**Hand-over after the visit: automatic suction pool cleaner**

The customer moulds and packs accessories for a large maker of above-ground pools. That maker reopens the price every year, so the customer wants a cleaner that any competent supplier can quote for. It is a cheap product at 60,000 a year. Owners want the floor cleaned while they do something else, and the pool's own pump is the only power.

What it has to do:
- Work on 3,028 l/h at the hose, with suction up to 0.2 bar. Many owners have stronger pumps, and it must not stall on those.
- Fit their 32 mm hose, whose cuffs take a 38 mm spigot 25 mm long. The hose is 7.5 m in 0.5 m lengths. We supply the first length and they pack the rest.
- Stay down on the floor in 1.2 m of water, where the floating hose pulls up on the cleaner with up to 0.27 N.
- Hold 0.2 kg of wet debris itself. Grit from the floor coarser than 0.3 mm must not reach the pump, and the catch must not fall out when the pump stops. Owners empty it without tools.
- Survive being lifted out, flooded, by its hose: 30 N along the hose.
- Slide over a vinyl liner without snagging it.

Duty is 4 hours a day for 100 days a season, in chlorinated water and full sun, and they guarantee two seasons. Whatever wears first must be replaceable by the owner with no more than a screwdriver.

The retail box leaves 620 mm of length, 300 mm of height and 230 mm of width for the cleaner without its hose. With the first hose length it may weigh 1.4 kg at most, for shipping.

---

## What the pump gives us

3,028 l/h is 0.84 l/s. At 0.2 bar that is 0.00084 × 20,000 = 17 W. Sliding the cleaner's 1.4 N under water at 51 mm/s takes at most 1.4 × 0.051 = 0.07 W, which leaves nearly all for the hose's drag and the drive's losses. 800 hours of duty at three pulses a second would be 8.6 million cycles.

| Drive | At the brief's limits | Verdict |
|---|---|---|
| Turbine and geared wheels | 17 W is ample, but shafts and gears run in gritty water | Loses on parts and wear |
| Rigid hinged flapper | 8.6 million blows on a pivot and seat | Loses on wear |
| Soft diaphragm that pulses the flow | One flexing part, no bearing | Chosen; its life needs a test |

Each closing halts the water in the 24 mm bore inner tube: 0.111 kg × 1.86 m/s = 0.21 N s. This jerks the cleaner toward the hose. I expect steps of about 17 mm, to be tested.

## How far the tube leans

The spigot ends 500 mm along the tube's axis, which starts 30 mm above the floor.

| Lean | Result |
|---|---|
| 15° | The ballast drum clears the floor by only 2 mm |
| 26° | The drum clears by 41 mm; 90% of the jerk points forward |
| 45° | About 397 mm high, over the 300 mm limit |

26° it is.

## Staying upright on 1.4 N

A float sits 80 mm above the tube's axis and a steel ballast 64 mm below it. Two steel weights of 22 × 30 mm sit in the head's flanks. Under water the weights give 2 × 11.4 cm³ × 6.85 = 156 g. From the pieces' volumes I estimate 141 g in all, acting 46 mm ahead of the head's axis. The runners reach 62 mm each way.

- Hose pulling up 27 g at the cuff, 427 mm forward: (141 × 46 − 27 × 427) / 114 = −44 mm. At rest it stays down, but each pulse adds 0.21 × sin 26° = 0.09 N s upward and may make it hop.
- Foot weights and ballast without a float: (141 × 46 + 98 × 141) / 239 = 85 mm, ahead of the runners. It would tip forward, so the float stays.

A 4 mm vent high in the head lets trapped air out.

## Catching dirt before the valve

The valve's throat is only 6 mm deep, so a catcher further up the hose would let twigs jam it. The basket therefore comes first, in the head.

Water passes under a soft skirt and through six foot notches, 20 × 7 mm each. Their 840 mm² matches the 804 mm² of the 32 mm mouth. A soft flap on the standpipe closes when flow stops. The basket holds about 0.24 l, and its cloth has 0.25 mm openings.

The bottom plate hangs on two rear hooks and a 24 mm wide front clip. A rib stops the clip after 3.8 mm, at 1.5 × 1.6 × 3.8 / 20.5² = 2% strain, which PP takes repeatedly. The plate then comes right out with the basket.

Stirred-up grit can still go round the basket: by the 4 mm vent, 93 mm above the floor, by the open regulator, or past the plate's hooks and clip, where a gap of 0.25 mm grows to 0.5 mm if the plate sits 0.25 mm off centre. All three lie upstream of the hose, so one strainer in its first cuff covers them: a sock of the same cloth on a PP hoop. The spigot leaves 7 mm of the 32 mm deep cuff free, and the hoop takes 6 mm of that.

The sock has 5,300 mm² of cloth, of which I assume a third is open: 1,770 mm². At 0.84 l/s and the regulator's 0.34 l/s together, the water runs at 0.67 m/s there and loses about 0.6 kPa of the 20. The regulator still admits 0.6 × 90 × 6.23 = 336 mm³/ms, or 0.34 l/s. Air needs about 1.2 kPa to pass the wet cloth, twice what the flow loses there, so a bubble can stay in the sock. Some 3 cm³ would lift 0.03 N, all that the cleaner has to spare. Owners therefore sink the cleaner without its hose, hold the hose's first cuff mouth up under water until the sock is full, and join the two there. Owners pull off the hose to rinse the sock.

## A valve that closes itself

The throat is 33 × 6 mm, 191 mm². At 0.84 l/s the water runs at 4.4 m/s there and 1.86 m/s in the inner tube. The pressure recovered past the throat is 1,000 × 1.86 × (4.4 − 1.86) = 4.7 kPa. The ported collar and the gap between the two tubes bring that higher pressure to the diaphragm's outside. I estimate that the lips meet at about 2 kPa, so the least pump has a margin.

With the valve shut, 0.02 MPa × π × 23.5² = 35 N pulls on the diaphragm's flange. A sleeve carries this to the collar, and the upper tube backs the collar.

## Strong pumps and a twisting hose

A ring on the coupling uncovers a 90 mm² port downstream of the valve. At 0.2 bar it admits 0.6 × 90 × 6.3 = 340 mm³/ms, or 0.34 l/s, which the valve then need not pass. A squeezed O-ring holds the setting. The estimated 0.55 N m takes 8 N at each side of the 68.6 mm dial.

The swivel runs between two HDPE washers. Suction draws it in with 0.02 × π × 19.7² = 24 N, so friction is about 0.2 × 24 × 21 = 0.1 N m. Whether the hose untwists itself against that needs a test.

## Materials and moulds for 60,000 a year

Moulding suits this volume: at an assumed 40 s a shot, one cavity needs 670 hours a year. UV-stabilised PP stands chlorine, welds well and has many suppliers. Acetal is out, since chlorine attacks it.

| Pieces | Material | Process and what it asks |
|---|---|---|
| Head | PP | Injection moulded; halves part on the middle plane, core drawn down |
| Barrel with struts and drums | PP | Injection moulded; side splits, long core |
| Drum caps, weight plugs | PP | Injection moulded; 0.15 mm a side to melt |
| Bottom plate, valve sleeve, ported collar, centring ring | PP | Injection moulded; drafted |
| Basket, strainer hoop | PP | Moulded over their cloth |
| Filter mesh | Polyester fabric | Hot-formed |
| Strainer cloth | Polyester fabric | Cut flat, rolled, and welded along its side and tip; hot-forming so deep a sock would stretch its openings |
| Upper tube | PP | Injection moulded; long core |
| Coupling, regulator ring, swivel, swivel cap | PP | Injection moulded |
| Thrust washers | HDPE | Injection moulded; gated clear of the running faces |
| Skirt, flap | TPU | Injection moulded |
| Diaphragm | Silicone | Liquid moulded; no flash line across a working fold |
| Inner tube | PVC | Sawn from extruded pipe |
| Ballast, foot weights | Mild steel, zinc plated | Sawn from bar |

Bought: one EPDM O-ring 44 × 1.5, two 316 screws 2.9 × 9.5 and the 0.5 m hose length, its cuffs 32 mm deep. There are no cables.

Head and barrel could be one moulding, but it would need a second long core, drawn up the barrel at 26° to the floor. The head's core draws straight down. I split them at a 38 mm socket and accept the welding.

## Building it and opening it again

1. Seal the foot weights into the head, weld on the barrel, add the ballast, weld both drum caps and test for leaks.
2. Join diaphragm, sleeve, collar and inner tube, and slide them down the barrel.
3. Snap in the upper tube and add the centring ring.
4. Build the coupling with regulator and swivel, spin-weld its cap, push it on and drive two screws.
5. Stretch on the skirt, fit flap and basket to the plate, hook and clip it in, press the strainer into the hose's cuff and push on the hose.

To replace the diaphragm, the owner frees the upper tube's barb with a screwdriver through a window under the barrel.

## Verdict against the brief

| Target | Verdict |
|---|---|
| 620 × 300 × 230 mm | Met: about 550 × 266 × 204; up to 576 long or 212 wide with the skirt turned |
| 1.4 kg with first hose | Met on an estimate of 1.16 kg; to be weighed |
| Works on 3,028 l/h | To be tested; 4.7 kPa against about 2 |
| Floor cleaned unattended | To be tested: nothing steers the cleaner, so its random path must be shown to cover the floor and leave the wall |
| Stronger pumps | To be tested; the port admits 0.34 l/s at 0.2 bar, which keeps the valve at 0.84 l/s up to 1.18 l/s in all; the strongest pump's flow is still to be asked of the customer |
| Hose fit | Met: 38 mm spigot, 25 mm long |
| Stays down at 0.27 N | To be tested: by estimate it stays down at rest up to about 0.30 N, only a tenth to spare, and the valve's pulses and any air left in the strainer come on top; if it lifts, the foot weights must grow, for which the 1.4 kg leave about 0.24 kg |
| 0.2 kg of debris | About 0.24 l, enough at 0.83 kg/l; packing, and the flap's room in a full basket, to be tested |
| Grit over 0.3 mm | Met by layout: all water to the pump passes the strainer's 0.25 mm openings, also what enters by the vent, the regulator or the plate's gaps; how soon the strainer clogs, and how long its cloth bears the pulses, to be tested |
| Catch stays in | To be tested |
| Emptied without tools | Met by layout: clip, hooks, basket and, for the strainer, the hose all let go by hand; the clip's finger force, and the pull that frees a cuff which must hold 30 N, to be tested |
| 30 N lift | To be tested, the cuff's grip and the welds above all; the barb's bearing stress is only 30 / (17 × 1.2) = 1.5 MPa |
| No snagging | Feet rounded 0.5 mm, soft skirt; to be tested |
| Two seasons, chlorine and sun | To be tested, the diaphragm first, then the flap's 0.8 mm hinge, which also flexes at every pulse |
| Screwdriver repair | One barb frees the way to the diaphragm; drawing it out by hand to be tested |
| Cheap | Not costed; 20 moulds are the main burden. Whether any competent supplier can quote, also for the silicone and the moulding over cloth, is still to be asked |

Weak spots that stay open:
- Trim depends on airtight welds, hence the leak test.
- With the regulator shut, up to a tenth of the water may bypass the mouth, by estimate. That share skips the basket and loads the strainer. If this clogs too soon, the plate's rim needs a seal.
- When the pump stops, grit from the strainer can slide back down the tube. Whether it lodges in the valve needs a test; if so, a second flap must go in below the strainer.
- Out of the water, the cleaner tips forward onto its ballast drum.

design.py (build123d, millimetres) builds the pieces and their assembly, and ends with product, the parts list, where each made piece names the folder of its shop programs. Its other words: bodies: what moves as one, the first standing still; joins: how the copies of a body hold; joints: a tree, each at 0 in the pose drawn; after: joints that move first; holds_by: the pair that keeps a setting, or hand, or load; lifted: off the floor for this move; flexible: thin and springy; stops: copies that meet at the end of a range; rolls: how it runs on the floor; order: each copy with the way it comes from, and how far; show: about six seconds of the product at work; along: threaded on before the wire is fixed; limbs: a latch, tab or flap that bends as part of its piece; yearly: how many are made in a year; spec: the ratings, loads, sizes and flows of such a product; turn: leaves its place by turning; drives: what moves each axis; tools: tool points with their payload. Part 1 of 2:

FILE: design.py
"""Automatic suction pool cleaner. The pool's pump draws water through a soft diaphragm, whose pulses step the cleaner along the floor."""
import math
from functools import cache

from build123d import *


DRAFT = 1
SLOPE = math.tan(math.radians(DRAFT))
PLAY = 0.2
WELD_GRIP = 0.15  # a side: what melts in a weld's shear joint, 0.3 on the diameter

# The tube's axis. A station is a distance along it from the head's upright axis.
LEAN = 26
AXIS_Z = 30
ALONG = Vector(1, 0, 0).rotate(Axis.Y, -LEAN)
ABOVE = Vector(0, 0, 1).rotate(Axis.Y, -LEAN)
TUBE_PLANE = Plane((0, 0, AXIS_Z), x_dir=-ABOVE, z_dir=ALONG)

# Head: a round base with a shoulder, and an egg-shaped dome on it
WALL = 3
BASE_R, RIM_Z, SHOULDER_Z, SHOULDER_R = 76, 7.5, 22, 20
SOCKET_R, LEDGE_R, SEAT_Z = 74, 72.2, 16.5  # the bottom plate's socket and the ledge that it bears on
PAD_GAP, PAD_W = 0.25, 5.5  # a frame that closes the clip's pocket
HOLDER_L, HOLDER_T, HOLDER_GAP = 58, 1.4, 0.5  # a rib that keeps a clogged basket down
BEAD_R, BEAD_Z, BEAD_LEAD = 78.5, 10.7, 2.2  # carries the skirt
AIR_VENT_D, AIR_VENT_Z = 4, 93.3  # under the band: the dome's air leaves here
DOME_PLAN = [(66, 0), (61, 20), (46, 38), (28, 47), (8, 49.5), (-13, 46.5), (-30, 40), (-46, 31.5), (-61, 18.5), (-68, 0)]
DOME_Z0, DOME_Z1 = 31, 106
FRONT_X, FRONT_STATION = 47, 63
BOSS_W, BOSS_Y, BOSS_Z = 29, 75.5, 55
FOOT_WEIGHT_D, FOOT_WEIGHT_L = 22, 30  # one in each boss
WELL_Y, WELL_R, WELL_SEAT_R, WELL_TOP, PLUG_T = 60, 13.4, 11.7, 51.5, 2.5  # their wells and plugs
TAB_W, TAB_R, TAB_T = 15, 78.5, 2
SLOT_Y0, SLOT_Y1, SLOT_Z, SLOT_H = 26, 45, 14.2, 3.3
WINDOW_W, WINDOW_Z, WINDOW_H = 24, 11.5, 4.5  # takes the clip's barb

# Band over the dome and up to the float: x, z and half width
BAND = [(-70.5, 32, 0), (-68, 43, 3), (-63.5, 54, 14), (-53, 68, 29), (-40.5, 79, 39), (-27, 87.5, 46), (-13, 94, 51), (3, 98.5, 54.5), (21, 100, 54.5),
        (43, 99.3, 50), (65, 100.3, 43), (84, 104.7, 35), (99.5, 111.8, 28.5), (113.5, 121.3, 23), (124.5, 133.5, 19), (129.5, 147, 16.5), (131, 164, 14.5)]
BAND_T, BAND_HALF, BAND_DRAFT = 3, 57, 0.7
# Crescent on each flank: x, z, the crest's y and the width at its root
CRESCENT = [(-62, 52.5, 15.5, 2), (-54, 54.5, 28, 6), (-44, 57.5, 37, 8), (-31.5, 62.5, 44, 8.5), (-20.5, 70.5, 48.5, 8), (-14, 83, 50, 7), (-11, 100, 50.5, 5)]
CRESCENT_H = 8

# Barrel: radius at each station
ROOT, ROOT_R, ROOT_SPIGOT = 65, 19, 7  # a moulding of its own, socket-welded on a spigot of the head
KEY_Y, KEY_L, KEY_T, KEY_H = 23, 5.5, 2.4, 1.2  # a key behind each gusset clocks it
LAP_Z, LAP_L, LAP_W, LAP_T, DIRECTOR_H = 155.5, 9, 22, 2.5, 0.45  # a tab on the float, welded behind the band's tip
NECK_R, NECK_END, BARREL_R, BARREL_START, MOUTH_R, MOUTH = 22, 78, 26.4, 110, 29.2, 230
INLET_W, INLET_H = 32.5, 27.5
VALVE_SEAT, VALVE_SEAT_R, VALVE_LEDGE = 112, 23.5, 1.4
COLLAR_SEAT, COLLAR_SEAT_R, COLLAR_LEDGE = 193, 26.1, 1
MOUTH_BORE_R = 26.7
SNAP_W = 3  # a snap's bead
CATCH, CATCH_W, CATCH_H, CATCH_BITE = 223, 18, 4.5, 1.3  # window on the underside: a screwdriver frees the upper tube here
CATCH_PLAY = 0.5  # room past the barb, which tips toward the window's edge while its tongue is bent
NOTCH_W, NOTCH_H = 5, 2.5
GUSSET_END, GUSSET_Y, GUSSET_UP, GUSSET_T = 96, 34, 4, 3

# Drums and their struts: diameter, length, wall, edge radius and the cap's height
DRUM_STATION, FLOAT_UP, WEIGHT_DOWN = 195.5, 80, 64
FLOAT_D, FLOAT_L, FLOAT_WALL, FLOAT_EDGE, FLOAT_CAP = 58.5, 52, 3, 3.5, 4
WEIGHT_D, WEIGHT_L, WEIGHT_WALL, WEIGHT_EDGE, WEIGHT_CAP = 34, 46, 3, 2, 3
CAP_LIP_H, CAP_LIP_T, CAP_PILOT = 3, 1.8, 1.2
BALLAST_D, BALLAST_L = 23, 40
BALLAST_RIBS, BALLAST_RIB_T = 4, 1.8  # centre it in its drum
STRUT_STATION, STRUT_T, STRUT_W, STRUT_RING_R, STRUT_BLEND = 210, 3.4, 28, 29.8, 20
STAY = [(22, 145), (36, 169.5), (63, 179.5)]  # depth below the axis, and station
STAY_T, STAY_W = 3.4, 31

# Skirt: bearing from the nose, radius of the rim and radius of the hem
SKIRT_PLAN = [(0, 119, 104), (25, 119, 104), (43, 118.5, 104.5), (57, 114.5, 104.5), (72, 107, 103.5), (87, 100, 100.5), (100, 95, 97), (115, 92, 94), (135, 90.5, 93), (158, 90.5, 93), (180, 90.5, 93)]
SKIRT_BOWL = [(0, 0), (4.5, 0.12), (7.5, 0.55), (10, 0.9), (12, 1)]  # height, and how far the wall has gone from hem to rim
SKIRT_T, SKIRT_RING_R, SKIRT_TOP, SKIRT_RIM_Z = 3, 86, 13.9, 12
SKIRT_LEDGE_R, DISH_R, DISH_Z, DISH_T = 89.5, 97, 8, 1.8
DISH_X0, DISH_X1 = -24, 50
RIB_PITCH, RIB_COUNT, RIB_T = 29, 5, 2.2
REAR_ARCHES = [(140, 98, 3.5), (-140, 98, 3.5)]  # bearing, width and height
NOSE_ARCH, SKIDS = (0, 150, 6), 3  # the intake under the nose, and the skids that hold it open
SKIRT_PLAY = 0.3  # Shore A 70; it is drawn over the head's bead, and then turns freely

# Bottom plate with mouth, foot, hooks and clip
PLATE_Z, PLATE_T, PLATE_R, PLATE_FOOT_R, PLATE_WALL = 7, 3, 73.75, 71.6, 2.5
MOUTH_D, STANDPIPE_Z = 32, 34
FOOT_R, FOOT_T, FOOT_NOTCHES, FOOT_NOTCH_W = 30, 2, 6, 20
RUNNERS, RUNNER_R0, RUNNER_R1 = 8, 38, 68
HOOK_X, HOOK_R, PLATE_SWING = -59, 79, 10
BAFFLE_ARC, BAFFLE_H, BAFFLE_T = 100, 5, 2  # overlaps the head's ledge behind the hooks' slots
CLIP_W, CLIP_X, CLIP_T, CLIP_TAIL_Z, CLIP_ROOT_Z, CLIP_SLIT, CLIP_BITE, CLIP_SWING = 24, 69.5, 1.6, 3, 27.5, 2.2, 1.8, 9
CLIP_LEAN, CLIP_FILLET, CLIP_DIP = 7, 0.8, 0.8  # the barb dips as it swings out, and its underside rises so far to suit
CLIP_PLAY = 0.6  # room between barb and sill, so that the bent clip springs home
RECESS_X, CLIP_STOP_X, CLIP_STOP_T = 55, 64.3, 1.6
BASKET_SEAT_R, BASKET_SEAT_T, BASKET_SEAT_H, BASKET_SEAT_ARC = 40.5, 2, 7, 64
BASKET_SNAP, BASKET_BEAD, BASKET_BARB_W = 4, 0.7, 20

# Non-return flap on the standpipe, Shore A 70
FLAP_R, FLAP_T, FLAP_SWING = 17.5, 2.2, 65
FLAP_HINGE_W, FLAP_HINGE_L, FLAP_HINGE_T = 12, 4, 0.8
FLAP_COLLAR_H, FLAP_COLLAR_T, FLAP_DROP, FLAP_STRETCH, FLAP_BEAD = 7, 2.3, 2, 0.5, 0.2

# Debris basket: a cage moulded over its mesh, and pulled off its two barbs by hand
BASKET_H, BASKET_TOP_R, BASKET_WALL, BASKET_FLANGE_R, BASKET_FOOT_H = 65, 33, 2, 46, 10
BASKET_BARS, BASKET_BAR_W, BASKET_ROOF_R = 12, 3.5, 25
MESH_T, MESH_LAP = 0.3, 4  # woven polyester, openings of 0.25; drawn as a plain sheet

# Diaphragm of high-tear silicone, Shore A 40: height, half width and half depth of its passage, whose folds are half round
DIAPHRAGM = [(3, 13, 12.8), (11, 13.8, 10.4), (20, 15.4, 6.5), (28, 16.4, 3.6), (36, 16.6, 3), (45, 16.3, 4.1), (55, 15.2, 6.9), (65, 13.6, 10.2), (75, 12.4, 12.2)]
DIAPHRAGM_L, DIAPHRAGM_WALL, DIAPHRAGM_FLANGE_T, DIAPHRAGM_SOCKET, DIAPHRAGM_GROOVE_R, DIAPHRAGM_BEAD = 90, 1.2, 3, 12, 16.5, 1
DIAPHRAGM_SQUEEZE, PIPE_SQUEEZE = 0.5, 0.5
LIP_ROOT_Z, LIP_END_Z = DIAPHRAGM[1][0], DIAPHRAGM[5][0]
LIP_ROOT_X, LIP_W, LIP_SWING = 11, 22, 6.5
CAGE_WALL, CAGE_FOOT_T, CAGE_EYE_R = 1.8, 2, 18.3  # valve sleeve
COLLAR_T, PORTS, PORT_R, PORT_W, PORT_ARC = 3, 4, 19.3, 2.4, 55  # ported collar
GUARD_R, GUARD_T, GUARD_H = 22.5, 1.7, 26  # its upstand stops the upper tube's tongue from being overbent
PIPE_D, PIPE_WALL = 28, 2  # inner tube

# Upper tube, measured from the barrel's mouth
TUBE_WALL, TUBE_R0, TUBE_R1 = 3, 26.2, 22.8
TUBE_COLLAR_R, TUBE_COLLAR_T, TUBE_SEAM = 29.6, 2.2, 0.3
TUBE_FLANGE_R, TUBE_FLANGE_Z, TUBE_FLANGE_T = 28, 188.5, 4
TUBE_END_R, TUBE_END_L = 22.3, 8.5
SCREW_BOSS_R, SCREW_BOSS_W = 16.2, 5.8
TONGUE_W, TONGUE_T, TONGUE_ROOT, TONGUE_END, TONGUE_SLIT = 19, 2.2, -27, -6, 1.2  # carries the barb
GUIDES, GUIDE_R, GUIDE_T, GUIDE_RAMP, GUIDE_LAND = 4, 14.3, 2.2, 35, 6  # ribs that lead the inner tube into its ring
# Leaf on each side: height, offset above the axis, crest above the wall and width at its root
LEAF = [(77, -4.5, -0.4, 2), (86, -5.5, 1.5, 8), (97, -4.5, 2.4, 11), (109, -1, 1.8, 8), (122, 5.5, -0.4, 2)]
CENTRING_T, CENTRING_HUB, CENTRING_HUB_R, CENTRING_LEAD, KEEPERS = 2, 4.5, 15.8, 1.2, 4  # centring ring and the ribs that keep it
VENT_R, VENT_W, VENT_ARC = 17.9, 3, 20

# Coupling, regulator and swivel, measured from the tube's flange
BAND_R, BAND_H, COUPLING_R, COUPLING_STEP, COUPLING_TOP_R, COUPLING_H, COUPLING_WALL = 26.5, 8.5, 24.5, 25.8, 22, 32.8, 2
SCREW_D, SCREW_L, SCREW_Z, SCREW_SEAT_R, SCREW_HEAD_D, SCREW_HEAD_H = 2.9, 9.5, 4.4, 25.7, 5.5, 2.4
SCREW_PAD_D = 16
BLEED_W, BLEED_Z, BLEED_H = 22, 19.5, 4.2
STOP_W, STOP_R, STOP_BEARING, REGULATOR_SWING = 4, 25.8, 90, 90
DIAL_R, DIAL_Z, DIAL_T, SLEEVE_R, SLEEVE_H, SLEEVE_LIP = 34.3, 17, 2.2, 27.5, 11, 2
CORD, CORD_SQUEEZE, CORD_GROOVE = 1.5, 0.3, 1.9  # O-ring 44 x 1.5, Shore A 50
CAP_R, CAP_T, CAP_STEP, FLUSH_W, FLUSH_H, FLUSH_BEARING = 24.5, 2, 4, 3.5, 1.8, 130
CAP_STOP_R, CAP_STOP_T, CAP_WELD = 22.7, 1, 2.2  # the cap's stop, and the length of its shear joint
WASHER_R, WASHER_T, END_FLOAT, SWIVEL_GAP = 21.9, 1.2, 0.2, 0.5  # the swivel runs on its two washers alone
SWIVEL_R, SWIVEL_FLANGE_R, SWIVEL_FLANGE_T, SWIVEL_JOURNAL, SWIVEL_NECK, SWIVEL_WALL = 19.7, 21.6, 2, 8, 18.4, 2.4
SPIGOT_D, SPIGOT_L = 38, 25  # 38 mm (1 1/2 in) pool hose cuff
SPIGOT_BARBS, SPIGOT_BARB_H = (9, 18), 0.2
STRAINER_H, STRAINER_L, STRAINER_TIP_R = 6, 86, 5  # a hoop and its cloth sock in the hose's cuff, downstream of every opening

# Hose: the lead length alone of the 7.5 m
HOSE_BORE, HOSE_D, HOSE_PITCH, HOSE_RIB = 32, 38, 6, 2.5
CUFF_D, CUFF_L, CUFF_STEP = 43.5, 48, 32
CUFF_GRIP = 0.25  # the soft cuff is stretched over the spigot's taper
HOSE_RUN = [(14, 260, 8.5), (70, 1700, -5.5)]  # a straight, then a bend's radius and angle
HOSE_TAIL = 135

# Stations and heights that follow
FLANGE = MOUTH + TUBE_FLANGE_Z + TUBE_FLANGE_T
TUBE_END = FLANGE + TUBE_END_L
PIPE_START = VALVE_SEAT + DIAPHRAGM_L - DIAPHRAGM_SOCKET
PIPE_L = TUBE_END + CENTRING_HUB - PIPE_START
SWIVEL_Z = COUPLING_H + WASHER_T + END_FLOAT
UPPER_WASHER_Z = SWIVEL_Z + SWIVEL_FLANGE_T + END_FLOAT
CAP_Z = DIAL_Z + SLEEVE_H + PLAY
CAP_H = UPPER_WASHER_Z + WASHER_T + CAP_T - CAP_Z
CUFF = FLANGE + SWIVEL_Z + SWIVEL_NECK
FLOAT = (FLOAT_D, FLOAT_L, FLOAT_WALL, FLOAT_EDGE, FLOAT_CAP)
WEIGHT = (WEIGHT_D, WEIGHT_L, WEIGHT_WALL, WEIGHT_EDGE, WEIGHT_CAP)
FLOOR_Z = PLATE_Z + PLATE_T
SKIRT_UNDER = SKIRT_TOP - SKIRT_T
BASKET_BORE_R = BASKET_SEAT_R + PLAY
CAGE_START = VALVE_SEAT + DIAPHRAGM_FLANGE_T
CAGE_L, CAGE_TOP_R = COLLAR_SEAT - CAGE_START, COLLAR_SEAT_R - COLLAR_LEDGE - PLAY
LIP_Z = SLEEVE_H - SLEEVE_LIP
CAP_STOP_Z = COUPLING_STEP + CORD_GROOVE + CAP_STOP_T
WELL_SEAT = WELL_TOP - FOOT_WEIGHT_L - PLAY - 0.1
STANDPIPE_R = MOUTH_D / 2 + PLATE_WALL - 0.1
FLAP_HINGE_X = FLAP_HINGE_L / 2 - STANDPIPE_R + FLAP_STRETCH


def station(along, up=0, y=0):
    """A point at a station, so far above the tube's axis."""
    return TUBE_PLANE.origin + ALONG * along + ABOVE * up + Vector(0, y, 0)


def across(along):
    """The plane square to the tube at a station; its x points to the underside."""
    return TUBE_PLANE.offset(along)


def drum_plane(up):
    """The middle plane of a drum on the barrel; its z points to the cap's side."""
    return Plane((-up, 0, DRUM_STATION), x_dir=(1, 0, 0), z_dir=(0, 1, 0))


def section(points, plane=Plane.XZ):
    """A sketch through the corners given; a third number rounds that corner."""
    with BuildSketch(plane) as sketch:
        Polygon(*[p[:2] for p in points], align=None)
        for p in points:
            if len(p) > 2:
                fillet(sketch.vertices().sort_by_distance((p[0], p[1], 0))[0], p[2])
    return sketch.sketch


def turned(profile):
    """The solid that a profile sweeps about z."""
    with BuildPart() as solid:
        revolve(profile, Axis.Z)
    return solid.part


def plan(half, z):
    """A smooth outline at height z, from its half on the +y side, nose first."""
    with BuildSketch(Plane.XY.offset(z)) as sketch:
        with BuildLine():
            Spline(*half, *[(x, -y) for x, y in half[-2:0:-1]], periodic=True)
        make_face()
    return sketch.sketch


def inset(points, depth, ends=None):
    """The points of a smooth line, moved to its left."""
    line = Edge.make_spline([Vector(p) for p in points], ends and [Vector(way) for way in ends])
    ways = [line.tangent_at(line.param_at_point(p)) for p in points]
    return [(x - way.Y * depth, y + way.X * depth) for (x, y), way in zip(points, ways)]


def bead(r, z, height, width=SNAP_W):
    """The corners of a snap bead or its groove on a round wall, in rising order. Both flanks are ramps, so that it strips off its core and lets go by hand."""
    return [(r, z - width / 2), (r + height, z - width / 10), (r + height, z + width / 10), (r, z + width / 2)]


def polar(r, bearing):
    return r * math.cos(math.radians(bearing)), r * math.sin(math.radians(bearing))


def tapered_bar(plane, width, height, length, taper=DRAFT):
    """A bar from a plane outward that widens as it goes: what a window's steel fills."""
    with BuildPart() as bar:
        with BuildSketch(plane):
            Rectangle(width, height)
        extrude(amount=length, taper=-taper)
    return bar.part


# ---------------------------------------------------------------- head

def under_band(depth, margin, draft=BAND_DRAFT):
    """All that lies under the band's line, from a depth below it; the draft adds to that depth toward the flanks."""
    line = [p[:2] for p in BAND]
    with BuildPart() as solid:
        for y in (-BAND_HALF, 0, BAND_HALF) if draft else (-BAND_HALF, BAND_HALF):
            points = inset(line, -depth - abs(y) * math.tan(math.radians(draft)))
            (x0, z0), (x1, z1) = points[0], points[-1]
            with BuildSketch(Plane.XZ.offset(y)):
                with BuildLine():
                    Spline(*points)
                    Polyline((x1, z1), (x1 + 5, z1 + margin), (x1 + 20 + margin, z1 + margin), (x1 + 20 + margin, z0 - margin), (x0 + 0.5, z0 - margin - 0.5), (x0, z0))
                make_face()
        loft(ruled=True)
    return solid.part


def dome(depth):
    """The dome's upright wall and its stepped front, a depth inside the skin."""
    ends = [(0, 1), (0, -1)]
    bend = (FRONT_STATION - depth - (FRONT_X - depth) * ALONG.X) / ALONG.Z + AXIS_Z
    low, lean = station(FRONT_STATION - depth, -35), 60 * SLOPE
    with BuildPart() as solid:
        loft([plan(inset(DOME_PLAN, depth + (z - DOME_Z0) * SLOPE, ends), z) for z in (DOME_Z0, DOME_Z1)])
        front = section([(low.X, low.Z), (100, low.Z), (100, bend + 60), (FRONT_X - depth - lean, bend + 60), (FRONT_X - depth, bend)])
        extrude(front, BAND_HALF, both=True, taper=0 if depth else -DRAFT, mode=Mode.SUBTRACT)
    return solid.part


def ridge(rows):
    """A ridge on a flank, lofted through rows of a point on its crest, the crest's height above the root, and the root's width."""
    path = Edge.make_spline([Vector(p.X, 0, p.Z) for p, _, _ in rows])
    sections = []
    for crest, height, width in rows:
        way = path.tangent_at(path.param_at_point((crest.X, 0, crest.Z)))
        corners = [(0, -0.5), (0, 0.5), (-height, 0.5 + width * 0.7), (-height, -0.5 - width * 0.3)]
        side = way.cross(Vector(0, 1, 0))
        sections.append(Face(Wire.make_polygon([crest + Vector(0, up, 0) + side * out for up, out in corners])))
    with BuildPart() as solid:
        loft(sections)
    return solid.part


@cache
def hood():
    """Dome, crescents and band, all ending in the band's upper face."""
    outline = [((Vector(x, 0, z) - TUBE_PLANE.origin).dot(ALONG), half) for x, z, half in BAND]
    crescent = ridge([(Vector(x, y, z), CRESCENT_H, width) for x, z, y, width in CRESCENT])
    with BuildPart() as solid:
        with BuildSketch(Plane(TUBE_PLANE.origin, x_dir=ALONG, z_dir=ABOVE)):
            with BuildLine():
                edge = Spline(*outline[1:], (outline[-1][0] + 8, outline[-1][1] - 2))
                Polyline(edge @ 1, ((edge @ 1).X, 0))
                Polyline(edge @ 0, ((edge @ 0).X, 0))
                mirror(about=Plane.XZ)
            make_face()
        extrude(amount=120, both=True)
        add(under_band(BAND_T, 6, -BAND_DRAFT), mode=Mode.SUBTRACT)
        add([dome(0), crescent, crescent.mirror(Plane.XZ)])
        add(under_band(0, 1), mode=Mode.INTERSECT)
    return solid.part


def flank_boss(depth):
    """The flat-topped boss of the +y flank, a depth inside the skin."""
    r = BOSS_W / 2 - depth
    with BuildPart() as boss:
        with BuildSketch(Plane.XY.offset(SHOULDER_Z - 1)):
            with BuildLine():
                flare = (BOSS_Y - depth - r - 35) * SLOPE
                nose = ThreePointArc((r, BOSS_Y - depth - r), (0, BOSS_Y - depth), (-r, BOSS_Y - depth - r))
                Polyline(nose @ 1, (-r - flare, 35), (r + flare, 35), nose @ 0)
            make_face()
        extrude(amount=BOSS_Z - SHOULDER_Z + 3, dir=(0, 0, 1), taper=DRAFT if depth else 0)
        split(bisect_by=Plane((0, BOSS_Y - r, BOSS_Z - depth), z_dir=(0, SLOPE, 1)), keep=Keep.BOTTOM)
        fillet(boss.faces().sort_by(Axis.Z)[-1].edges().sort_by(Axis.Y)[1:], 1.5)
    return boss.part


def shoulder(depth):
    """The base's shoulder, a depth inside the skin: three points of its arc, and where it meets the axis."""
    centre = Vector(BASE_R - SHOULDER_R, SHOULDER_Z)
    arc = [centre + Vector(*polar(SHOULDER_R - depth, angle)) for angle in (DRAFT, 45, 86)]
    return arc, Vector(0, arc[-1].Y + arc[-1].X * math.tan(math.radians(4)))


def clip_face(z):
    """The front of the clip and its housing, at a height; it leans back, and so swings clear of the head."""
    return CLIP_X - (z - SLOT_Z) * math.tan(math.radians(CLIP_LEAN))


def clip_pad():
    """The frame in the head that the clip's housing shuts against."""
    half, top = CLIP_W / 2 + CLIP_SLIT, BOSS_Z - 15
    with BuildPart() as pad:
        extrude(section([(clip_face(SEAT_Z) + PAD_GAP, SEAT_Z), (BASE_R, SEAT_Z), (BASE_R, top), (clip_face(top) + PAD_GAP, top)]), CLIP_W, both=True)
        add(tapered_bar(Plane((CLIP_X, 0, SEAT_Z - 1)), 20, 2 * (half + PAD_W - 1), top - SEAT_Z + 2), mode=Mode.INTERSECT)
        add(tapered_bar(Plane((CLIP_X, 0, CLIP_ROOT_Z - 0.5), z_dir=(0, 0, -1), x_dir=(1, 0, 0)), 20, 2 * (half - 1), CLIP_ROOT_Z - SEAT_Z), mode=Mode.SUBTRACT)
    return pad.part


def weight_well():
    """Outside and bore of a foot weight's well, about z; the plug's shear joint lies at its mouth."""
    r, mouth, lean = FOOT_WEIGHT_D / 2 + PLAY - 0.05, WELL_SEAT - PLUG_T, 0.55 * SLOPE
    pilot_r = WELL_SEAT_R + WELD_GRIP + 0.05
    outside = section([(0, mouth), (WELL_R, mouth), (WELL_R + (BOSS_Z - mouth) * lean, BOSS_Z - 1), (0, BOSS_Z - 1)])
    bore = section([(0, mouth - 1), (pilot_r + 0.02, mouth - 1), (pilot_r, mouth + 0.8), (WELL_SEAT_R + 0.01, mouth + 1), (WELL_SEAT_R, WELL_SEAT), (r + FOOT_WEIGHT_L * lean, WELL_SEAT), (r, WELL_TOP), (0, WELL_TOP)])
    return turned(outside), turned(bore)


@cache
def head_room():
    """The debris compartment, open below."""
    arc, crown = shoulder(WALL)
    lean = (BOSS_Z - SEAT_Z) * SLOPE
    with BuildPart() as room:
        add(dome(WALL))
        add(under_band(WALL + 0.1, 3, 0), mode=Mode.INTERSECT)
        with BuildSketch(Plane.XZ):
            with BuildLine():
                ThreePointArc(*arc)
                Polyline(arc[-1], crown, (0, RIM_Z - 1), (SOCKET_R + 0.9, RIM_Z - 1), (SOCKET_R + 0.15, RIM_Z + 0.6), (SOCKET_R, SEAT_Z), (arc[0].X + 0.1, SEAT_Z), arc[0])
            make_face()
        revolve(axis=Axis.Z)
        add([flank_boss(WALL), flank_boss(WALL).mirror(Plane.XZ)])
        # the plate's ledge, and the frame before the clip
        revolve(section([(LEDGE_R, SEAT_Z), (BASE_R, SEAT_Z), (BASE_R, BOSS_Z), (LEDGE_R - lean, BOSS_Z)]), Axis.Z, mode=Mode.SUBTRACT)
        add(clip_pad(), mode=Mode.SUBTRACT)
        # the foot weights' wells
        well, bore = weight_well()
        with Locations((0, WELL_Y), (0, -WELL_Y)):
            add(well, mode=Mode.SUBTRACT)
            add(bore)
        # rib over the basket
        with BuildSketch(Plane.XY.offset(FLOOR_Z + BASKET_H + HOLDER_GAP)):
            Rectangle(HOLDER_L, HOLDER_T)
        extrude(amount=DOME_Z1 - BASKET_H, taper=-0.6 * DRAFT, mode=Mode.SUBTRACT)
    return room.part


def rim_openings(length=25):
    """Two slots for the bottom plate's hooks at the rear, and the clip's window in front."""
    slots = [tapered_bar(Plane((HOOK_X + 4, side * (SLOT_Y0 + SLOT_Y1) / 2, SLOT_Z + SLOT_H / 2), x_dir=(0, 1, 0), z_dir=(-1, 0, 0)), SLOT_Y1 - SLOT_Y0, SLOT_H - 0.1, length) for side in (1, -1)]
    return slots, tapered_bar(Plane((CLIP_X + 1, 0, WINDOW_Z + WINDOW_H / 2), x_dir=(0, 1, 0), z_dir=(1, 0, 0)), WINDOW_W, WINDOW_H - 0.1, length)


def front_openings(length=40):
    """The water's way out through the barrel's spigot, and the air's under the band."""
    start = FRONT_X - WALL - 2
    holes = []
    for z, width, height in ((station(ROOT + ROOT_SPIGOT / 2).Z, INLET_W, INLET_H), (AIR_VENT_Z, AIR_VENT_D, AIR_VENT_D)):
        with BuildPart() as hole:
            for run in (0, length):
                with BuildSketch(Plane((start + run, 0, z), x_dir=(0, 1, 0), z_dir=(1, 0, 0))):
                    Ellipse(width / 2 + run * SLOPE * 0.6, height / 2 + run * SLOPE * 0.6)
            loft()
        holes.append(hole.part)
    return holes


@cache
def head_outside():
    arc, crown = shoulder(0)
    tip, spigot = ROOT + ROOT_SPIGOT, ROOT_R + WELD_GRIP
    with BuildPart() as head:
        # base, with the skirt's bead
        with BuildSketch(Plane.XZ):
            with BuildLine():
                ThreePointArc(*arc)
                Polyline(arc[-1], crown, (0, RIM_Z), (BEAD_R - BEAD_LEAD, RIM_Z), (BEAD_R, RIM_Z + BEAD_LEAD), (BEAD_R, BEAD_Z), (BASE_R, BEAD_Z + 0.1), arc[0])
            make_face()
        revolve(axis=Axis.Z)
        # tabs over the skirt
        with BuildSketch(Plane.XY.offset(SLOT_Z)):
            Circle(TAB_R)
            Rectangle(TAB_W, 3 * TAB_R, mode=Mode.INTERSECT)
        extrude(amount=TAB_T)
        add([hood(), flank_boss(0), flank_boss(0).mirror(Plane.XZ)])
        # the band ends just short of the float's drum
        add(drum(FLOAT_D + 2 * PLAY, *FLOAT[1:])[0].moved(TUBE_PLANE.location * drum_plane(FLOAT_UP).location), mode=Mode.SUBTRACT)
        # shoulder and spigot for the barrel, and a groove for each of its keys
        back = FRONT_STATION - WALL / 2
        add(turned(section([(0, back), (NECK_R, back), (NECK_R, ROOT), (spigot + 0.04, ROOT), (spigot - 0.04, tip - 1), (spigot - 0.6, tip), (0, tip)])).moved(TUBE_PLANE.location))
        for side in (1, -1):
            add(tapered_bar(Plane(station(FRONT_STATION, GUSSET_UP, side * (KEY_Y - 0.4)), x_dir=ALONG, z_dir=(0, side, 0)), 2 * (KEY_H + 0.6), KEY_T + PLAY / 2, 15), mode=Mode.SUBTRACT)
    return head.part


@cache
def make_head():
    slots, window = rim_openings()
    with BuildPart() as head:
        add(head_outside())
        add(head_room(), mode=Mode.SUBTRACT)
        add([*slots, window, *front_openings()], mode=Mode.SUBTRACT)
    return head.part


def make_foot_weight():
    with BuildPart() as weight:
        Cylinder(FOOT_WEIGHT_D / 2, FOOT_WEIGHT_L, align=(Align.CENTER, Align.CENTER, Align.MIN))
    return weight.part


def make_weight_plug():
    """It seals a foot weight's well; z = 0 is the face that the horn bears on."""
    r = WELL_SEAT_R + WELD_GRIP
    with BuildPart() as plug:
        revolve(section([(0, 0), (r + 0.02, 0), (r - 0.01, PLUG_T - 0.2), (r - 0.2, PLUG_T), (0, PLUG_T)]), Axis.Z)
    return plug.part


# ---------------------------------------------------------------- barrel and drums; z is the station

def barrel_bore():
    """The root's socket, the valve's chamber and the upper tube's socket."""
    return turned(section([(0, ROOT), (ROOT_R + 0.7, ROOT), (ROOT_R + 0.04, ROOT + 0.8), (ROOT_R - 0.04, ROOT + ROOT_SPIGOT + 1), (NECK_R - WALL + 0.3, NECK_END + 3),
                           (VALVE_SEAT_R - VALVE_LEDGE - 0.2, BARREL_START - 5), (VALVE_SEAT_R - VALVE_LEDGE, VALVE_SEAT), (VALVE_SEAT_R, VALVE_SEAT),
                           (COLLAR_SEAT_R - COLLAR_LEDGE, COLLAR_SEAT), (COLLAR_SEAT_R, COLLAR_SEAT), (MOUTH_BORE_R, MOUTH - 0.8), (MOUTH_BORE_R + 0.6, MOUTH), (0, MOUTH)]))


def catch_window(length=8):
    return tapered_bar(Plane((MOUTH_BORE_R - 4, 0, CATCH - CATCH_H / 2), x_dir=(0, 1, 0), z_dir=(1, 0, 0)), CATCH_W, CATCH_H, length)


def drum_radii(d, length, wall, cap):
    """A drum's outer radius at its ends, and its bore at the floor and at the mouth."""
    end = d / 2 - length / 2 * SLOPE * 0.7
    mouth = end - wall + 0.5
    return end, mouth - (length - cap - wall) * SLOPE * 0.7, mouth


def drum(d, length, wall, edge, cap):
    """A drum's outside and its bore, along z; it is open toward +z, where a step pilots the cap and a chamfer traps the weld's flash."""
    end, floor, mouth = drum_radii(d, length, wall, cap)
    top, pilot = length / 2 - cap, mouth + WELD_GRIP + 0.05
    outside = section([(0, -length / 2), (end, -length / 2, edge), (d / 2, 0), (end, top), (0, top)])
    bore = section([(0, wall - length / 2), (floor, wall - length / 2), (mouth, top - CAP_PILOT - 0.2), (pilot, top - CAP_PILOT), (pilot + 0.01, top - 0.5), (pilot + 0.5, top), (0, top)])
    return turned(outside), turned(bore)


def drums():
    """Outside and bore of the float's drum and of the ballast's, on the barrel."""
    outside, bore = drum(*WEIGHT)
    with BuildPart() as ribbed:
        add(bore)
        with BuildSketch(Plane.XY.offset(WEIGHT_WALL - WEIGHT_L / 2)):
            with PolarLocations(BALLAST_D / 2 + 0.1, BALLAST_RIBS, 180 / BALLAST_RIBS):
                Rectangle(4, BALLAST_RIB_T, align=(Align.MIN, Align.CENTER))
        extrude(amount=BALLAST_L * 0.75, taper=0.55 * DRAFT, mode=Mode.SUBTRACT)
    return [[solid.moved(drum_plane(up).location) for solid in pair] for pair, up in ((drum(*FLOAT), FLOAT_UP), ((outside, ribbed.part), -WEIGHT_DOWN))]


def band_tab():
    """The tab on the float's drum that lies behind the band's tip, with two energy directors."""
    back = Edge.make_spline([Vector(x, 0, z) for x, z in inset([p[:2] for p in BAND], -BAND_T)])
    spot = min([k / 2000 for k in range(1700, 2001)], key=lambda u: abs((back @ u).Z - LAP_Z))
    with BuildPart() as tab:
        for y in (-LAP_W / 2, 0, LAP_W / 2):
            lean = abs(y) * SLOPE * 0.55
            ridges = [(u + along, lean - up) for u in (-LAP_L / 4, LAP_L / 8) for along, up in ((-0.3, 0), (0, DIRECTOR_H), (0.3, 0))]
            with BuildSketch(Plane(back @ spot + Vector(0, y, 0), x_dir=back % spot, z_dir=(0, 1, 0))):
                Polygon((lean - LAP_L / 2, lean), *ridges, (LAP_L / 2 + 1, lean), (LAP_L / 2 + 1, LAP_T - lean), (lean - LAP_L / 2, LAP_T - lean), align=None)
        loft(ruled=True)
    return tab.part.moved(TUBE_PLANE.location.inverse())


def strut():
    """The flat strut from drum to drum, which rings the barrel."""
    top, bottom = FLOAT_D / 2 - FLOAT_UP - 8, WEIGHT_DOWN - 4
    back, front = STRUT_STATION - STRUT_T / 2, STRUT_STATION + STRUT_T / 2
    with BuildPart() as solid:
        with BuildSketch(Plane.XY.offset(STRUT_STATION)) as outline:
            Rectangle(4 * FLOAT_UP, STRUT_W)
            Circle(STRUT_RING_R)
            fillet(outline.vertices().filter_by(lambda v: abs(v.X) < STRUT_RING_R), STRUT_BLEND)
        extrude(amount=STRUT_T, both=True)
        extrude(section([(top, back), (bottom, back), (bottom, front), (top, front)]), STRUT_RING_R + 1, both=True, taper=DRAFT, mode=Mode.INTERSECT)
    return solid.part


def stay():
    """The curved web between barrel and ballast drum."""
    with BuildPart() as solid:
        for y in (-STAY_W / 2, 0, STAY_W / 2):
            with BuildSketch(Plane.XZ.offset(y)):
                with BuildLine():
                    under = ThreePointArc(*inset(STAY, abs(y) * SLOPE))
                    over = ThreePointArc(*inset(STAY, STAY_T - abs(y) * SLOPE))
                    Line(under @ 0, over @ 0)
                    Line(under @ 1, over @ 1)
                make_face()
        loft(ruled=True)
    return solid.part


def gusset():
    """The rib that braces the barrel's +y side against the dome's front, with its key."""
    with BuildPart() as solid:
        for y, end, t in ((NECK_R - 2, GUSSET_END, GUSSET_T + 0.8), (GUSSET_Y, FRONT_STATION + 1, GUSSET_T)):
            start = FRONT_STATION - y * SLOPE + 0.05
            with BuildSketch(Plane.XZ.offset(-y)):
                with Locations((-GUSSET_UP, start)):
                    Rectangle(t, end - start, align=(Align.CENTER, Align.MIN))
        loft()
        Cylinder(NECK_R + 0.1, ROOT, align=(Align.CENTER, Align.CENTER, Align.MIN), mode=Mode.SUBTRACT)
        with BuildSketch(Plane.XY.offset(FRONT_STATION)):
            with Locations((-GUSSET_UP, KEY_Y + KEY_L / 2)):
                Rectangle(KEY_T, KEY_L)
        extrude(amount=-KEY_H - 0.4, taper=3 * DRAFT)
    return solid.part


@cache
def barrel_outside():
    with BuildPart() as barrel:
        with BuildSketch(Plane.XZ):
            with BuildLine():
                Polyline((NECK_R, NECK_END), (NECK_R, ROOT), (0, ROOT), (0, MOUTH), (MOUTH_R, MOUTH), (BARREL_R, BARREL_START))
                Spline((NECK_R, NECK_END), (BARREL_R, BARREL_START), tangents=((0, 1), (MOUTH_R - BARREL_R, MOUTH - BARREL_START)))
            make_face()
        revolve(axis=Axis.Z)
        add([gusset(), gusset().mirror(Plane.XZ), strut(), stay(), band_tab()])
        add([outside for outside, _ in drums()])
        # the notch that clocks the upper tube
        with BuildSketch(Plane.XY.offset(MOUTH - NOTCH_H)):
            with Locations((0, 3 - MOUTH_BORE_R)):
                Rectangle(NOTCH_W, 8, align=(Align.CENTER, Align.MAX))
        extrude(amount=NOTCH_H, mode=Mode.SUBTRACT)
    return barrel.part


def make_barrel():
    with BuildPart() as barrel:
        add(barrel_outside())
        add([barrel_bore(), catch_window(), *[bore for _, bore in drums()]], mode=Mode.SUBTRACT)
    return barrel.part


def drum_cap(d, length, wall, edge, cap):
    """A drum's cap; z = 0 is the seam, and its lip is the weld's shear joint."""
    end, _, mouth = drum_radii(d, length, wall, cap)
    lip = mouth + WELD_GRIP
    with BuildPart() as part:
        revolve(section([(0, cap), (end - 0.05, cap, edge), (end, 0), (lip + 0.02, 0), (lip - 0.02, 0.2 - CAP_LIP_H), (lip - 0.2, -CAP_LIP_H), (lip - CAP_LIP_T, -CAP_LIP_H),
                         (lip - CAP_LIP_T - 0.1, cap - wall + 0.3, 0.8), (0, cap - wall + 0.3)]), Axis.Z)
    return part.part


def make_float_cap():
    return drum_cap(*FLOAT)


def make_ballast_cap():
    return drum_cap(*WEIGHT)


def make_ballast():
    with BuildPart() as ballast:
        Cylinder(BALLAST_D / 2, BALLAST_L, align=(Align.CENTER, Align.CENTER, Align.MIN))
    return ballast.part


# ---------------------------------------------------------------- skirt, bottom plate and basket

def skirt_plan(z, radius):
    """An outline of the skirt at height z; radius works its distance out from the rim's and the hem's."""
    return plan([polar(radius(rim, hem), bearing) for bearing, rim, hem in SKIRT_PLAN], z)


def dish_floor(drop):
    """All that lies above the dish's floor, which falls from the ledge round the ring, and rises from the nose to the flanks."""
    run = (DISH_R - SKIRT_LEDGE_R) / (SKIRT_RIM_Z - DISH_Z)
    with BuildPart() as solid:
        extrude(section([(DISH_X0, SKIRT_RIM_Z - 0.5 - drop), (DISH_X1, DISH_Z - drop), (130, DISH_Z - drop), (130, 20), (DISH_X0 - 1, 20)]), 130, both=True)
        revolve(section([(0, DISH_Z - 1 - drop), (DISH_R + run, DISH_Z - 1 - drop), (SKIRT_LEDGE_R - run, SKIRT_RIM_Z + 1 - drop), (SKIRT_LEDGE_R - run, 21), (0, 21)], Plane.YZ), Axis.Z, mode=Mode.SUBTRACT)
    return solid.part


def hem_arches(rise=0):
    """Where the hem lifts off the floor and lets water and debris in: under the nose, and at both rear quarters."""
    arches = []
    for bearing, width, height in (NOSE_ARCH, *REAR_ARCHES):
        with BuildPart() as arch:
            with BuildSketch(Plane.YZ.rotated((0, 0, bearing)).offset(60)):
                with BuildLine():
                    half = [(width / 2 + 1.5, -0.5), (width * 0.42, height * 0.55), (width / 4, height * 0.97)]
                    top = Spline(*[(x, z + rise) for x, z in [*half, (0, height), *[(-x, z) for x, z in half[::-1]]]])
                    Polyline(top @ 1, ((top @ 1).X, -2), ((top @ 0).X, -2), top @ 0)
                make_face()
            extrude(amount=65, dir=(*polar(1, bearing), 0))
        arches.append(arch.part)
    return arches


def skirt_radii(bearing):
    """The radii of rim and hem at a bearing."""
    low, high = next(pair for pair in zip(SKIRT_PLAN, SKIRT_PLAN[1:]) if abs(bearing) <= pair[1][0])
    return [a + (b - a) * (abs(bearing) - low[0]) / (high[0] - low[0]) for a, b in zip(low[1:], high[1:])]


def skirt_rib(bearing, corners, foot_t, top_t):
    """A radial rib, so thick at the floor and at the skirt's top."""
    side = Plane.XZ.rotated((0, 0, bearing))
    with BuildPart() as rib:
        extrude(section(corners, side), RIB_T, both=True)
        extrude(section([(-foot_t / 2, -1), (foot_t / 2, -1), (top_t / 2, SKIRT_TOP), (-top_t / 2, SKIRT_TOP)], Plane.YZ.rotated((0, 0, bearing))), 130, dir=side.x_dir, mode=Mode.INTERSECT)
    return rib.part


@cache
def make_skirt():
    bore, inner_r = BASE_R + SKIRT_PLAY, SKIRT_RING_R - SKIRT_T
    with BuildPart() as dish:
        loft([skirt_plan(DISH_Z - 0.5, lambda rim, hem: rim - max(rim - hem, 4) - SKIRT_T - 1.5), skirt_plan(SKIRT_RIM_Z + 0.5, lambda rim, hem: rim - 1)])
        add(dish_floor(0), mode=Mode.INTERSECT)
    with BuildPart() as hollow:
        loft([skirt_plan(-0.5, lambda rim, hem: hem - SKIRT_T), skirt_plan(SKIRT_RIM_Z - SKIRT_T, lambda rim, hem: min(hem - 0.5, rim) - SKIRT_T)])
        add(dish_floor(DISH_T), mode=Mode.SUBTRACT)
    with BuildPart() as skirt:
        loft([skirt_plan(z, lambda rim, hem: hem + (rim - hem) * share) for z, share in SKIRT_BOWL])
        add(dish.part, mode=Mode.SUBTRACT)
        # ring round the head
        revolve(section([(0, 1), (SKIRT_RING_R + 0.3, 1), (SKIRT_RING_R, SKIRT_TOP, 1.5), (0, SKIRT_TOP)]), Axis.Z)
        # ribs across the dish
        for bearing in [RIB_PITCH * (k - RIB_COUNT // 2) for k in range(RIB_COUNT)]:
            rim, hem = skirt_radii(bearing)
            corners = [(SKIRT_RING_R, DISH_Z - 1), (hem, DISH_Z - 1), (rim - 2, SKIRT_RIM_Z - 0.3), (SKIRT_RING_R, SKIRT_RIM_Z - 0.2)]
            add(skirt_rib(bearing, corners, RIB_T + 0.6, RIB_T))
        # underside, and the bore with its lead-in
        revolve(section([(0, -1), (inner_r + 0.3, -1), (inner_r, SKIRT_UNDER), (bore, SKIRT_UNDER), (bore, SKIRT_TOP - 0.8), (bore + 0.8, SKIRT_TOP), (0, SKIRT_TOP)]), Axis.Z, mode=Mode.SUBTRACT)
        add([hollow.part, *hem_arches()], mode=Mode.SUBTRACT)
        # skids under the nose's ribs
        for bearing in [RIB_PITCH * (k - SKIDS // 2) for k in range(SKIDS)]:
            _, hem = skirt_radii(bearing)
            corners = [(SKIRT_LEDGE_R + 2, 0), (hem, 0), (hem + 5, 3), (hem + 9, SKIRT_RIM_Z - 2), (DISH_R, DISH_Z - 1), (SKIRT_LEDGE_R - 1, SKIRT_UNDER)]
            add(skirt_rib(bearing, corners, RIB_T, RIB_T + 0.6))
    return skirt.part


def clip_recess(grow, z0, z1):
    """The pocket that the clip bends into, grown by a wall."""
    flare = (z1 - z0) * SLOPE
    with BuildPart() as recess:
        with BuildSketch(Plane.XY.offset(z0)):
            with Locations((RECESS_X - grow - flare, 0)):
                Rectangle(30, CLIP_W + 2 * (CLIP_SLIT + grow + flare), align=(Align.MIN, Align.CENTER))
        extrude(amount=z1 - z0, taper=DRAFT)
    return recess.part


def before_clip(z, half=CLIP_W / 2 + CLIP_SLIT + 0.6):
    """The room in front of the clip, from a height upward."""
    top = CLIP_ROOT_Z + 2 * PLATE_WALL
    face = [(clip_face(top), top), (clip_face(z), z)] if z >= SLOT_Z else [(clip_face(top), top), (CLIP_X, SLOT_Z), (CLIP_X + (SLOT_Z - z) * SLOPE * 0.6, z)]
    with BuildPart() as room:
        extrude(section([(2 * BASE_R, z), (2 * BASE_R, top), *face]), half, both=True)
    return room.part

def basket_barbs(profile, width):
    """A profile, swept over a width at the basket's barb on each flank."""
    arc = math.degrees(width / BASKET_SEAT_R)
    with BuildPart() as sectors:
        for bearing in (90, -90):
            revolve(section(profile, Plane.XZ.rotated((0, 0, bearing - arc / 2))), Axis.Z, arc)
    return sectors.part


def barb_windows():
    top = FLOOR_Z + BASKET_SNAP - SNAP_W / 10
    return basket_barbs([(BASKET_SEAT_R - 0.2, PLATE_Z - 1), (BASKET_SEAT_R + 2.4, PLATE_Z - 1), (BASKET_SEAT_R + 2, top), (BASKET_SEAT_R - 0.1, top)], BASKET_BARB_W + 1)


@cache
def make_bottom_plate():
    pipe_r, snap_z = MOUTH_D / 2, FLOOR_Z + BASKET_SNAP
    flap_z = STANDPIPE_Z - FLAP_DROP - FLAP_COLLAR_H - PLAY
    catch_z, barb_top, barb_r = WINDOW_Z + CLIP_PLAY, WINDOW_Z + WINDOW_H - 0.3, SOCKET_R + CLIP_BITE + 0.1
    with BuildPart() as hooks:
        # their backs slope, and clear the slots' roofs when the plate hangs open
        fall = math.tan(math.radians(PLATE_SWING - DRAFT))
        reach = math.sqrt(BASE_R ** 2 - SLOT_Y0 ** 2) + HOOK_X
        root_z, wall_z = SLOT_Z + SLOT_H - PLAY, SLOT_Z + SLOT_H - reach * fall
        back = section([(HOOK_X + 5, SLOT_Z), (HOOK_X + 5, root_z), (HOOK_X, root_z), (HOOK_X - reach, wall_z), (-HOOK_R, wall_z - 0.5), (-HOOK_R, SLOT_Z)], Plane.XZ.offset(-SLOT_Y0 - 0.3))
        extrude(back, SLOT_Y1 - SLOT_Y0 - 0.6, dir=(0, 1, 0))
        revolve(section([(PLATE_R - PLATE_WALL + 0.3, SLOT_Z), (HOOK_R, SLOT_Z), (HOOK_R - 0.3, root_z), (PLATE_R - PLATE_WALL + 0.4, root_z)]), Axis.Z, mode=Mode.INTERSECT)
    with BuildPart() as barb:
        revolve(section([(0, catch_z), (SOCKET_R, catch_z), (barb_r, catch_z + CLIP_DIP), (barb_r, catch_z + CLIP_DIP + 0.5), (barb_r - 2.3, barb_top), (0, barb_top)]), Axis.Z)
        with Locations((CLIP_X - 0.5, 0, catch_z)):
            Box(10, WINDOW_W - 3, 10, align=(Align.MIN, Align.CENTER, Align.CENTER), mode=Mode.INTERSECT)
    with BuildPart() as housing:
        roof = CLIP_ROOT_Z + PLATE_WALL
        add(clip_recess(PLATE_WALL, FLOOR_Z - 1, roof))
        revolve(section([(0, FLOOR_Z - 1), (PLATE_FOOT_R - 1, FLOOR_Z - 1), (LEDGE_R - 0.6, SLOT_Z), (PLATE_R - 2.8, roof), (0, roof)]), Axis.Z, mode=Mode.INTERSECT)
        add([before_clip(PLATE_Z), before_clip(SEAT_Z, CLIP_W)], mode=Mode.SUBTRACT)
    with BuildPart() as plate:
        # dish, and the mouth's standpipe with a shoulder and a bead for the flap's collar
        revolve(section([(pipe_r + 0.5, PLATE_Z, 2), (PLATE_FOOT_R, PLATE_Z, 2), (PLATE_R, SLOT_Z), (PLATE_R - 0.05, SEAT_Z - 0.4), (PLATE_R - 0.4, SEAT_Z), (PLATE_R - PLATE_WALL, SEAT_Z), (PLATE_FOOT_R - 1.8, FLOOR_Z, 1),
                         (STANDPIPE_R + 1.1, FLOOR_Z, 1), (STANDPIPE_R + 0.8, flap_z), (STANDPIPE_R + 0.1, flap_z), *bead(STANDPIPE_R + 0.03, STANDPIPE_Z - FLAP_DROP - SNAP_W / 2, FLAP_BEAD),
                         (STANDPIPE_R, STANDPIPE_Z - 0.5), (STANDPIPE_R - 0.5, STANDPIPE_Z), (pipe_r, STANDPIPE_Z)]), Axis.Z)
        # two curved seats for the basket; each has a barb, over a window that the basket's flange covers
        with BuildSketch(Plane.XY.offset(FLOOR_Z)):
            for bearing in (90, -90):
                SlotArc(CenterArc((0, 0), BASKET_SEAT_R - BASKET_SEAT_T / 2, bearing - BASKET_SEAT_ARC / 2, BASKET_SEAT_ARC, mode=Mode.PRIVATE), BASKET_SEAT_T)
        extrude(amount=BASKET_SEAT_H, taper=DRAFT)
        add(barb_windows(), mode=Mode.SUBTRACT)
        add(basket_barbs(bead(BASKET_SEAT_R - 0.15, snap_z, BASKET_BEAD + PLAY) + [(BASKET_SEAT_R - 1, snap_z - SNAP_W / 2)], BASKET_BARB_W))
        # the rim falls away behind the hooks; it meets the head's ledge when the plate hangs open
        swing = math.radians(PLATE_SWING)
        heel_z, heel_l = SLOT_Z + (SEAT_Z - SLOT_Z) / math.cos(swing), BASE_R + HOOK_X
        relief = section([(HOOK_X, heel_z), (HOOK_X, SEAT_Z + 2), (-BASE_R, SEAT_Z + 2), (-BASE_R, heel_z - heel_l * math.tan(swing))])
        extrude(relief, PLATE_R, both=True, mode=Mode.SUBTRACT)
        add([hooks.part, hooks.part.mirror(Plane.XZ)])
        # a baffle rises inside that ledge, and closes the way from the slots to the dome
        r, top = LEDGE_R - PAD_GAP, SEAT_Z + BAFFLE_H
        baffle = [(r - BAFFLE_T - 0.4, FLOOR_Z - 1), (PLATE_FOOT_R - 1, FLOOR_Z - 1), (r + 0.03, SLOT_Z - 1), (r - 0.07, top - 0.6), (r - 0.6, top), (r - BAFFLE_T, top)]
        revolve(section(baffle, Plane.XZ.rotated((0, 0, 180 - BAFFLE_ARC / 2))), Axis.Z, BAFFLE_ARC)
        # notched foot and runners
        with BuildSketch(Plane.XY.offset(PLATE_Z)):
            Circle(FOOT_R + FOOT_T / 2)
            Circle(FOOT_R - FOOT_T / 2, mode=Mode.SUBTRACT)
            with PolarLocations(FOOT_R, FOOT_NOTCHES):
                Rectangle(10, FOOT_NOTCH_W, mode=Mode.SUBTRACT)
            with PolarLocations((RUNNER_R0 + RUNNER_R1) / 2, RUNNERS, 180 / RUNNERS):
                SlotOverall(RUNNER_R1 - RUNNER_R0, FOOT_T)
        extrude(amount=-PLATE_Z, taper=2 * DRAFT)
        fillet(plate.edges().group_by(Axis.Z)[0], 0.5)
        # wide clip, hanging from the roof of its pocket; a rib behind it stops the finger
        add(housing.part)
        add(clip_recess(0, 0, CLIP_ROOT_Z), mode=Mode.SUBTRACT)
        with BuildSketch(Plane.XY.offset(PLATE_Z)):
            with Locations((CLIP_STOP_X, 0)):
                Rectangle(CLIP_STOP_X - RECESS_X + 1, CLIP_STOP_T, align=(Align.MAX, Align.CENTER))
        extrude(amount=CLIP_ROOT_Z - PLATE_Z + 0.5, taper=-0.6 * DRAFT)
        root_x, top = clip_face(CLIP_ROOT_Z) - CLIP_T, CLIP_ROOT_Z + 0.5
        with BuildPart():
            extrude(section([(root_x - 1.5, top), (root_x - 1.5, CLIP_ROOT_Z), (root_x, CLIP_ROOT_Z, CLIP_FILLET), (CLIP_X - CLIP_T + 0.1, SLOT_Z), (CLIP_X - CLIP_T + 0.25, CLIP_TAIL_Z), (CLIP_X - 0.1, CLIP_TAIL_Z),
                             (CLIP_X + 0.03, WINDOW_Z), (CLIP_X, SLOT_Z), (clip_face(top), top)]), CLIP_W / 2, both=True)
            add(tapered_bar(Plane((CLIP_X, 0, 0)), 10, CLIP_W - 2 * top * SLOPE - 0.02, top), mode=Mode.INTERSECT)
        add(barb.part)
    return plate.part


def make_flap():
    """The flow lifts its lid; when the flow stops, the thin hinge shuts it and the catch stays in. z = 0 is the standpipe's rim."""
    bore, foot = STANDPIPE_R - FLAP_STRETCH, -FLAP_DROP - FLAP_COLLAR_H
    r = bore + FLAP_COLLAR_T
    with BuildPart() as hinge:
        revolve(section([(bore, -FLAP_DROP), (r, -FLAP_DROP), (r - 0.05, FLAP_HINGE_T), (0, FLAP_HINGE_T), (0, 0), (bore - 0.03, 0)]), Axis.Z)
        Box(2 * r, FLAP_HINGE_W, 10, align=(Align.MAX, Align.CENTER, Align.CENTER), mode=Mode.INTERSECT)
    with BuildPart() as flap:
        revolve(section([(0, 0), (FLAP_R, 0), (FLAP_R - 0.05, FLAP_T, 0.6), (0, FLAP_T)]), Axis.Z)
        with Locations((FLAP_HINGE_L - bore, 0, FLAP_HINGE_T)):
            Box(r, 2 * r, FLAP_T, align=(Align.MAX, Align.CENTER, Align.MIN), mode=Mode.SUBTRACT)
        revolve(section([(bore + 0.8, foot), (r + 0.1, foot), (r, -FLAP_DROP), (bore, -FLAP_DROP), (bore + 0.07, foot + 1)]), Axis.Z)
        add(hinge.part)
    return flap.part


def basket_cone(depth):
    """The corners of the basket's inside above its foot, a depth inside the mesh."""
    roof = BASKET_H - BASKET_WALL - depth
    return [(BASKET_BORE_R - 0.1 - depth, BASKET_FOOT_H), (BASKET_TOP_R - BASKET_WALL + 0.3 - depth, roof, 2.5 - depth), (0, roof)]


def basket_room():
    bore = BASKET_BORE_R
    return turned(section([(0, 0), (bore + 0.8, 0), (bore + 0.05, 1.2), *bead(bore, BASKET_SNAP, BASKET_BEAD), *basket_cone(0)]))


@cache
def make_basket():
    foot_r = BASKET_BORE_R + BASKET_BEAD + BASKET_WALL
    with BuildPart() as basket:
        revolve(section([(0, 0), (BASKET_FLANGE_R, 0), (BASKET_FLANGE_R - 0.05, BASKET_WALL), (foot_r + 0.3, BASKET_WALL, 0.8), (foot_r, BASKET_FOOT_H), (BASKET_TOP_R, BASKET_H, 4), (0, BASKET_H)]), Axis.Z)
        add(basket_room(), mode=Mode.SUBTRACT)
        # windows, up the wall and over the shoulder
        half, slope = math.pi / BASKET_BARS, math.tan(math.pi / BASKET_BARS)
        inner, outer = [(x, x * slope - BASKET_BAR_W / 2 / math.cos(half)) for x in (BASKET_ROOF_R, BASKET_FLANGE_R)]
        with BuildSketch(Plane.XY.offset(BASKET_FOOT_H + MESH_LAP)):
            with PolarLocations(0, BASKET_BARS):
                Polygon((inner[0], -inner[1]), (outer[0], -outer[1]), outer, inner, align=None)
        extrude(amount=BASKET_H - BASKET_FOOT_H, taper=-0.55 * DRAFT, mode=Mode.SUBTRACT)
    return basket.part


def make_filter_mesh():
    """A hot-formed cup that lines the basket."""
    with BuildPart() as mesh:
        revolve(section(basket_cone(0) + basket_cone(MESH_T)[::-1]), Axis.Z)
    return mesh.part


# ---------------------------------------------------------------- valve

def diaphragm_tube(wall):
    """The diaphragm's waisted middle, a wall outside its passage."""
    with BuildPart() as tube:
        for z, half_y, half_x in DIAPHRAGM:
            with BuildSketch(Plane.XY.offset(z)):
                SlotOverall(2 * (half_y + wall), 2 * (half_x + wall), rotation=90)
        loft()
    return tube.part


@cache
def make_diaphragm():
    (_, _, inlet_r), (hub_z, _, outlet_r) = DIAPHRAGM[0], DIAPHRAGM[-1]
    groove_z, bead_r = COLLAR_SEAT - VALVE_SEAT, DIAPHRAGM_GROOVE_R + DIAPHRAGM_BEAD
    with BuildPart() as diaphragm:
        add(diaphragm_tube(DIAPHRAGM_WALL))
        add(diaphragm_tube(0), mode=Mode.SUBTRACT)
        # inlet flange
        revolve(section([(inlet_r + 2, 0), (VALVE_SEAT_R - 0.5, 0), (VALVE_SEAT_R + DIAPHRAGM_SQUEEZE, 0.6), (VALVE_SEAT_R + DIAPHRAGM_SQUEEZE, DIAPHRAGM_FLANGE_T), (inlet_r - 0.05, DIAPHRAGM_FLANGE_T), (inlet_r + 0.5, 1.2)]), Axis.Z)
        # outlet, with the collar's groove and the inner tube's socket
        revolve(section([(outlet_r - 0.05, hub_z), (bead_r - 0.5, hub_z), (bead_r, groove_z - 3), (bead_r, groove_z), (DIAPHRAGM_GROOVE_R, groove_z), (DIAPHRAGM_GROOVE_R, groove_z + COLLAR_T), (bead_r, groove_z + COLLAR_T),
                         (bead_r, groove_z + COLLAR_T + 1.5), (DIAPHRAGM_GROOVE_R - 0.5, DIAPHRAGM_L), (PIPE_D / 2 + 0.6, DIAPHRAGM_L), (PIPE_D / 2 - PIPE_SQUEEZE, DIAPHRAGM_L - 2),
                         (PIPE_D / 2 - PIPE_SQUEEZE, DIAPHRAGM_L - DIAPHRAGM_SOCKET), (outlet_r, DIAPHRAGM_L - DIAPHRAGM_SOCKET)]), Axis.Z)
    return diaphragm.part


def make_valve_sleeve():
    """It stands between the collar and the diaphragm's flange, and keeps the suction from drawing the flange off its seat."""
    foot_r = VALVE_SEAT_R - PLAY + 0.05
    with BuildPart() as sleeve:
        revolve(section([(CAGE_EYE_R + 0.5, 0), (foot_r, 0, 0.5), (CAGE_TOP_R, CAGE_L), (CAGE_TOP_R - CAGE_WALL, CAGE_L), (foot_r - CAGE_WALL, CAGE_FOOT_T, 0.8), (CAGE_EYE_R, CAGE_FOOT_T), (CAGE_EYE_R, 0.5)]), Axis.Z)
    return sleeve.part


def curved_slots(r, width, arc):
    with BuildSketch() as slots:
        for k in range(PORTS):
            SlotArc(CenterArc((0, 0), r, (k + 0.5) * 360 / PORTS - arc / 2, arc, mode=Mode.PRIVATE), width)
    return slots.sketch
